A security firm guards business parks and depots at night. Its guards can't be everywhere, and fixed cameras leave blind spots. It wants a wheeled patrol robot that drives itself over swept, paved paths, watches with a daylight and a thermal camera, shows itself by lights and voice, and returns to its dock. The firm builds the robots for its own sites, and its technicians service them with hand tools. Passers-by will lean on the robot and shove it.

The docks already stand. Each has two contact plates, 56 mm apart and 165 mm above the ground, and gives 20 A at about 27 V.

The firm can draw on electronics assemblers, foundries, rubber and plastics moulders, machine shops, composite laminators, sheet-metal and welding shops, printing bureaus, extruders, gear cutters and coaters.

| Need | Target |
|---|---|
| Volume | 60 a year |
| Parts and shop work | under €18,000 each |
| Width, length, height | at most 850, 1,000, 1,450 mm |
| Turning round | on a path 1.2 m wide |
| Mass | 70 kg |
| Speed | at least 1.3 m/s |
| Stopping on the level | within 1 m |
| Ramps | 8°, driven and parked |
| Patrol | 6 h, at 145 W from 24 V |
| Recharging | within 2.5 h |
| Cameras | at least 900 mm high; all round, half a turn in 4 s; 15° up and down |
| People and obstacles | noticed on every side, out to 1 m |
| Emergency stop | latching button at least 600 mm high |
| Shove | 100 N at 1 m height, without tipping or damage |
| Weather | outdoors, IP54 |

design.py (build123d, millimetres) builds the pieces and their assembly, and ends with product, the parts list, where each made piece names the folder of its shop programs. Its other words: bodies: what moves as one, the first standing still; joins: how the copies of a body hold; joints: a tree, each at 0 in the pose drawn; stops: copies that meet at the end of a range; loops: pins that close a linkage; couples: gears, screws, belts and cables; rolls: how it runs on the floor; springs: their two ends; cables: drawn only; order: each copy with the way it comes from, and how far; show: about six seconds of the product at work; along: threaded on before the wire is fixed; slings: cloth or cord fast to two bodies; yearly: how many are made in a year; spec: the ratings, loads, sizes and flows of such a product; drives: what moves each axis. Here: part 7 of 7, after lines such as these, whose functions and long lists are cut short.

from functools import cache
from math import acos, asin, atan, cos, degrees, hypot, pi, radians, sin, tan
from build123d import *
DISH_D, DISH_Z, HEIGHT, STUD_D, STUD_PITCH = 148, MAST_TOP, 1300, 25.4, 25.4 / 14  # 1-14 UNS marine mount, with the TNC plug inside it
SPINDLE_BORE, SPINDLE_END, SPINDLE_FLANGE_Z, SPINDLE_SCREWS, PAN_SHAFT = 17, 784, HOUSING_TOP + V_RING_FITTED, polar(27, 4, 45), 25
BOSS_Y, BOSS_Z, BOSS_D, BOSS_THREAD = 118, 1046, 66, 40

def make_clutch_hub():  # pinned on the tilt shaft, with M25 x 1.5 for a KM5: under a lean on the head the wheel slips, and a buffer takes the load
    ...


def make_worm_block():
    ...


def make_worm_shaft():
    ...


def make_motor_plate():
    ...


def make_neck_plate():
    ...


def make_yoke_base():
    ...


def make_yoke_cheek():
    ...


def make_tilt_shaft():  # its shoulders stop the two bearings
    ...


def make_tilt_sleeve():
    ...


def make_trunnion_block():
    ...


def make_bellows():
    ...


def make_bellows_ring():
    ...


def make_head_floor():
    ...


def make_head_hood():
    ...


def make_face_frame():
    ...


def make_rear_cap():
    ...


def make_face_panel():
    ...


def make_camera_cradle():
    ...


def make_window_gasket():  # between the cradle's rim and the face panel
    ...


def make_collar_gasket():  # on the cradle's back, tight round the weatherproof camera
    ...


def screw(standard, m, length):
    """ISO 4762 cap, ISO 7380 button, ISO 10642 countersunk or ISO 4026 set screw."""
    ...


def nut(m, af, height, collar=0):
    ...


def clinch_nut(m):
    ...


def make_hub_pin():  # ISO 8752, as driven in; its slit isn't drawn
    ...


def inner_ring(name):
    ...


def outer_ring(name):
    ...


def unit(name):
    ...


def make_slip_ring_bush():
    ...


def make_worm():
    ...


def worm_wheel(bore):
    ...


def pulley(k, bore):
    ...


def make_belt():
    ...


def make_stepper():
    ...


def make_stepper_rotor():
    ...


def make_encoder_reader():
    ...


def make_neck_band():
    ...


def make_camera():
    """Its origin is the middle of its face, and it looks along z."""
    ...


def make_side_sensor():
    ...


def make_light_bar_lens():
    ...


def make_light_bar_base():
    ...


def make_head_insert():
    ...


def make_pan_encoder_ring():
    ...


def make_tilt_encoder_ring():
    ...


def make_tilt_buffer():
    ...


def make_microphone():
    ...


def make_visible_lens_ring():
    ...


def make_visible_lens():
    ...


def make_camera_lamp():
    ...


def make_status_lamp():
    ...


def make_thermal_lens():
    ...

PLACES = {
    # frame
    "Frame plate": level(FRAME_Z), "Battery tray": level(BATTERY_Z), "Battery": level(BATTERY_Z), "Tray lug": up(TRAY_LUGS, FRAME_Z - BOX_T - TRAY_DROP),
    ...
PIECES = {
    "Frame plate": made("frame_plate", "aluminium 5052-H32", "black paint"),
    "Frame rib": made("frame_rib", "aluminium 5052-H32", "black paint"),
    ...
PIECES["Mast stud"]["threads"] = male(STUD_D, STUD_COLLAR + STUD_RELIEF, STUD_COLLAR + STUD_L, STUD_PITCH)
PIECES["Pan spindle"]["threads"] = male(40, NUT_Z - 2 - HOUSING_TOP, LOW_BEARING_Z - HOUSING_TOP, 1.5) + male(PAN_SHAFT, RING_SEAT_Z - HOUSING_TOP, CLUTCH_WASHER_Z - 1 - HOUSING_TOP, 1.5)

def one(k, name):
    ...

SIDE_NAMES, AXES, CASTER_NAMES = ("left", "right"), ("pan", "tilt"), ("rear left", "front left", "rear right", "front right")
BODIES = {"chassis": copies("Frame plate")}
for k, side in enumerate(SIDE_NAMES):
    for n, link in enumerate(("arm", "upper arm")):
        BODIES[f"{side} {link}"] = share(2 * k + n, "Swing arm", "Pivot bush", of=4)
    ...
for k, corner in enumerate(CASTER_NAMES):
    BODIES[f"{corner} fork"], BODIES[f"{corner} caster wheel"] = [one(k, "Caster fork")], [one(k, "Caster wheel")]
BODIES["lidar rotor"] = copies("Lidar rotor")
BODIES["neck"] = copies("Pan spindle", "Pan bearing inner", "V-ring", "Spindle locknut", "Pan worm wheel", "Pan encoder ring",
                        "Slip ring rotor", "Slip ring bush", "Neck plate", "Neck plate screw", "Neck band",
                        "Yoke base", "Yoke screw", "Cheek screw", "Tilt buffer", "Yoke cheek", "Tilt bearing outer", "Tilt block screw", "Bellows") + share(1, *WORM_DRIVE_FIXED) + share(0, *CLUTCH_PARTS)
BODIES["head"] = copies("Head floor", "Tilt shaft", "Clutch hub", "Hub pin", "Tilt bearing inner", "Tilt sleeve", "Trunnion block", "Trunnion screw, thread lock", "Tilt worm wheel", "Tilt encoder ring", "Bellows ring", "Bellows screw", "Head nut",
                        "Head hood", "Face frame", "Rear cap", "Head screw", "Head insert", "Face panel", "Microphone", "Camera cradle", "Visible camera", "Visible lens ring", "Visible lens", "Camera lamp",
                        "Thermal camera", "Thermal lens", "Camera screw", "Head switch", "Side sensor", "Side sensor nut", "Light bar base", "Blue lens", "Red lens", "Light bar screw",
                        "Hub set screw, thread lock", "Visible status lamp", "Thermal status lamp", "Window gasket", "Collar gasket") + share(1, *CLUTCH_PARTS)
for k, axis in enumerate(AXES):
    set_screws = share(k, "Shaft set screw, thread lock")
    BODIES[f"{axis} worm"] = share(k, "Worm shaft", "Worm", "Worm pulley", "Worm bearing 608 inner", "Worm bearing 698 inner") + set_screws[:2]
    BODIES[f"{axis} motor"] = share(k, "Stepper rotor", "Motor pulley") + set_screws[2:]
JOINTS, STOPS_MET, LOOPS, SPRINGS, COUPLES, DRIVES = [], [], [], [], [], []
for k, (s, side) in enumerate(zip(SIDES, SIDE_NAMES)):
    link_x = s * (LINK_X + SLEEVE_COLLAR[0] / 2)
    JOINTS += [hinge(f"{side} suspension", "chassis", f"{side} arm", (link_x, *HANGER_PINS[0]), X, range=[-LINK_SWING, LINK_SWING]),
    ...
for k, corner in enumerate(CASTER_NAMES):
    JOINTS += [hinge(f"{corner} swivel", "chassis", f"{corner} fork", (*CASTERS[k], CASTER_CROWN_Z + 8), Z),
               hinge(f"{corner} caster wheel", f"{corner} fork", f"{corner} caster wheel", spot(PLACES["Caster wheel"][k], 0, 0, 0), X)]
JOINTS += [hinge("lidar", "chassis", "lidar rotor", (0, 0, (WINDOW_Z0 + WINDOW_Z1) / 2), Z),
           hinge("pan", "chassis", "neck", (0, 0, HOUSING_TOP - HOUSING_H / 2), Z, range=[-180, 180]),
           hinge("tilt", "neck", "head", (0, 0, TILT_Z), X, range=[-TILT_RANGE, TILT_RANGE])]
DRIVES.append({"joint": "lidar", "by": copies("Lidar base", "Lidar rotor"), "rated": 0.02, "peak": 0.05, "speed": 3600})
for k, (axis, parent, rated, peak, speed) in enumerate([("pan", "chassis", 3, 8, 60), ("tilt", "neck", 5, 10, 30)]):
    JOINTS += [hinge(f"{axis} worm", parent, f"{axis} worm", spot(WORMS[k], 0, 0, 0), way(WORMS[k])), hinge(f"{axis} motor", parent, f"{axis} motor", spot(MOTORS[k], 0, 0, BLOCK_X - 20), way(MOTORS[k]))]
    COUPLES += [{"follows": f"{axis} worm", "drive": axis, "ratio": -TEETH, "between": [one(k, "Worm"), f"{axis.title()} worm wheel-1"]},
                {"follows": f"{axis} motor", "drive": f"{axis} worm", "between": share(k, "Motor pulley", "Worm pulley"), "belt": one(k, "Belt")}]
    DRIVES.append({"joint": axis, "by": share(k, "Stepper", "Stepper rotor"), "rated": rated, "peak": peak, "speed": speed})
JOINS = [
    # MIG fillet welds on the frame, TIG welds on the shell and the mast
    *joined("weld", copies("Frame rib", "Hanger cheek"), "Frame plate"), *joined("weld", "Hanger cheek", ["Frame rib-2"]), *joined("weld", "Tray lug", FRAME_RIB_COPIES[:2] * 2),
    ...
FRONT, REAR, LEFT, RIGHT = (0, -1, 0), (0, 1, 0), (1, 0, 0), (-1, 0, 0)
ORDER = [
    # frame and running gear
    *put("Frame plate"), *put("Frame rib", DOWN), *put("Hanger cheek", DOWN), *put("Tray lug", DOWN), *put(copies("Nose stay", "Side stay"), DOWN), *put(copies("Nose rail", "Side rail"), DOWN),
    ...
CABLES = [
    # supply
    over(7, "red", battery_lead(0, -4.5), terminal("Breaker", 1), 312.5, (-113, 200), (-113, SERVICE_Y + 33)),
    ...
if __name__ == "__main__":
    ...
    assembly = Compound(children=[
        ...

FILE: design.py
        *[place * make_slip_ring_bush() for place in PLACES["Slip ring bush"]],  # Slip ring bush
        *[place * clinch_nut(4) for place in PLACES["Slip ring nut"]],  # Slip ring nut
        *[place * screw("ISO7380", 4, 8) for place in PLACES["Slip ring screw"]],  # Slip ring screw
        *[place * make_pan_encoder_ring() for place in PLACES["Pan encoder ring"]],  # Pan encoder ring
        *[place * make_clutch_hub() for place in PLACES["Clutch hub"]],  # Clutch hub
        *[place * make_hub_pin() for place in PLACES["Hub pin"]],  # Hub pin
        *[place * worm_wheel(PAN_SHAFT) for place in PLACES["Tilt worm wheel"]],  # Tilt worm wheel
        *[place * make_tilt_encoder_ring() for place in PLACES["Tilt encoder ring"]],  # Tilt encoder ring
        *[place * screw("ISO4026", 6, 8) for place in PLACES["Hub set screw, thread lock"]],  # Hub set screw, thread lock
        *[place * make_worm_block() for place in PLACES["Worm block"]],  # Worm block
        *[place * screw("ISO4762", 5, 16) for place in PLACES["Pan block screw"]],  # Pan block screw
        *[place * screw("ISO4762", 5, 20) for place in PLACES["Tilt block screw"]],  # Tilt block screw
        *[place * make_worm_shaft() for place in PLACES["Worm shaft"]],  # Worm shaft
        *[place * make_worm() for place in PLACES["Worm"]],  # Worm
        *[place * pulley(0, 8) for place in PLACES["Worm pulley"]],  # Worm pulley
        *[place * make_stepper() for place in PLACES["Stepper"]],  # Stepper
        *[place * make_stepper_rotor() for place in PLACES["Stepper rotor"]],  # Stepper rotor
        *[place * pulley(1, 5) for place in PLACES["Motor pulley"]],  # Motor pulley
        *[place * make_belt() for place in PLACES["Belt"]],  # Belt
        *[place * inner_ring("608") for place in PLACES["Worm bearing 608 inner"]],  # Worm bearing 608 inner
        *[place * outer_ring("608") for place in PLACES["Worm bearing 608 outer"]],  # Worm bearing 608 outer
        *[place * inner_ring("698") for place in PLACES["Worm bearing 698 inner"]],  # Worm bearing 698 inner
        *[place * outer_ring("698") for place in PLACES["Worm bearing 698 outer"]],  # Worm bearing 698 outer
        *[place * screw("ISO4026", 4, 5) for place in PLACES["Shaft set screw, thread lock"]],  # Shaft set screw, thread lock
        *[place * make_motor_plate() for place in PLACES["Motor plate"]],  # Motor plate
        *[place * screw("ISO7380", 4, 10) for place in PLACES["Motor plate screw"]],  # Motor plate screw
        *[place * screw("ISO4762", 3, 6) for place in PLACES["Stepper screw"]],  # Stepper screw
        *[place * make_encoder_reader() for place in PLACES["Encoder reader"]],  # Encoder reader
        *[place * screw("ISO4762", 3, 8) for place in PLACES["Reader screw"]],  # Reader screw
        *[place * make_neck_plate() for place in PLACES["Neck plate"]],  # Neck plate
        *[place * screw("ISO10642", 5, 12) for place in PLACES["Neck plate screw"]],  # Neck plate screw
        *[place * make_neck_band() for place in PLACES["Neck band"]],  # Neck band
        *[place * make_yoke_base() for place in PLACES["Yoke base"]],  # Yoke base
        *[place * screw("ISO4762", 5, 12) for place in PLACES["Yoke screw"]],  # Yoke screw
        *[place * screw("ISO10642", 5, 16) for place in PLACES["Cheek screw"]],  # Cheek screw
        *[place * make_tilt_buffer() for place in PLACES["Tilt buffer"]],  # Tilt buffer
        *[place * make_yoke_cheek() for place in PLACES["Yoke cheek"]],  # Yoke cheek
        *[place * make_tilt_sleeve() for place in PLACES["Tilt sleeve"]],  # Tilt sleeve
        *[place * make_trunnion_block() for place in PLACES["Trunnion block"]],  # Trunnion block
        *[place * inner_ring("6002") for place in PLACES["Tilt bearing inner"]],  # Tilt bearing inner
        *[place * outer_ring("6002") for place in PLACES["Tilt bearing outer"]],  # Tilt bearing outer
        *[place * make_tilt_shaft() for place in PLACES["Tilt shaft"]],  # Tilt shaft
        *[place * screw("ISO4762", 5, 12) for place in PLACES["Trunnion screw, thread lock"]],  # Trunnion screw, thread lock
        *[place * make_bellows() for place in PLACES["Bellows"]],  # Bellows
        *[place * make_bellows_ring() for place in PLACES["Bellows ring"]],  # Bellows ring
        *[place * screw("ISO7380", 4, 10) for place in PLACES["Bellows screw"]],  # Bellows screw
        *[place * make_head_floor() for place in PLACES["Head floor"]],  # Head floor
        *[place * clinch_nut(4) for place in PLACES["Head nut"]],  # Head nut
        *[place * make_head_hood() for place in PLACES["Head hood"]],  # Head hood
        *[place * make_face_frame() for place in PLACES["Face frame"]],  # Face frame
        *[place * make_rear_cap() for place in PLACES["Rear cap"]],  # Rear cap
        *[place * screw("ISO7380", 4, 10) for place in PLACES["Head screw"]],  # Head screw
        *[place * make_head_insert() for place in PLACES["Head insert"]],  # Head insert
        *[place * make_face_panel() for place in PLACES["Face panel"]],  # Face panel
        *[place * make_microphone() for place in PLACES["Microphone"]],  # Microphone
        *[place * make_camera_cradle() for place in PLACES["Camera cradle"]],  # Camera cradle
        *[place * make_camera() for place in PLACES["Visible camera"]],  # Visible camera
        *[place * make_visible_lens_ring() for place in PLACES["Visible lens ring"]],  # Visible lens ring
        *[place * make_visible_lens() for place in PLACES["Visible lens"]],  # Visible lens
        *[place * make_camera_lamp() for place in PLACES["Camera lamp"]],  # Camera lamp
        *[place * make_camera() for place in PLACES["Thermal camera"]],  # Thermal camera
        *[place * make_thermal_lens() for place in PLACES["Thermal lens"]],  # Thermal lens
        *[place * make_status_lamp() for place in PLACES["Visible status lamp"]],  # Visible status lamp
        *[place * make_status_lamp() for place in PLACES["Thermal status lamp"]],  # Thermal status lamp
        *[place * make_window_gasket() for place in PLACES["Window gasket"]],  # Window gasket
        *[place * make_collar_gasket() for place in PLACES["Collar gasket"]],  # Collar gasket
        *[place * screw("ISO7380", 5, 10) for place in PLACES["Camera screw"]],  # Camera screw
        *[place * unit("Head switch") for place in PLACES["Head switch"]],  # Head switch
        *[place * make_side_sensor() for place in PLACES["Side sensor"]],  # Side sensor
        *[place * nut(BOSS_THREAD, 46, 6) for place in PLACES["Side sensor nut"]],  # Side sensor nut
        *[place * make_light_bar_base() for place in PLACES["Light bar base"]],  # Light bar base
        *[place * make_light_bar_lens() for place in PLACES["Blue lens"]],  # Blue lens
        *[place * make_light_bar_lens() for place in PLACES["Red lens"]],  # Red lens
        *[place * screw("ISO7380", 6, 12) for place in PLACES["Light bar screw"]],  # Light bar screw
    ])

product = {
    "name": "Wheeled security patrol robot",
    "yearly": 60,
    "pieces": PIECES, "bodies": BODIES, "joins": JOINS, "joints": JOINTS, "stops": STOPS_MET, "loops": LOOPS, "springs": SPRINGS, "couples": COUPLES, "drives": DRIVES,
    "slings": [["Bellows-1", "neck", "head"]],  # moulded rubber that folds between the two; it bears no load and stops nothing
    "rolls": {"along": FRONT, "wheels": [[f"{side} wheel", one(k, "Tyre")] for k, side in enumerate(SIDE_NAMES)] + [[f"{corner} caster wheel", one(k, "Caster wheel")] for k, corner in enumerate(CASTER_NAMES)]},
    "cables": CABLES, "order": ORDER,
    "show": [{"move": {"roll": 700, "lidar": 1440}, "seconds": 1.8, "steady": True},
             {"move": {"pan": 100, "tilt": 12, "lidar": 2160}, "seconds": 1.2},
             {"light": True, "move": {"pan": -100, "tilt": -15, "lidar": 3240}, "seconds": 1.8},
             {"move": {"pan": 0, "tilt": 0, "roll": 1100, "lidar": 4320}, "seconds": 1.4}],
    "spec": {"size": [None, None, HEIGHT], "grams": 70000, "volts": 24, "watts": 145, "run_hours": 6, "ip": 54, "use": "outdoor"},
}
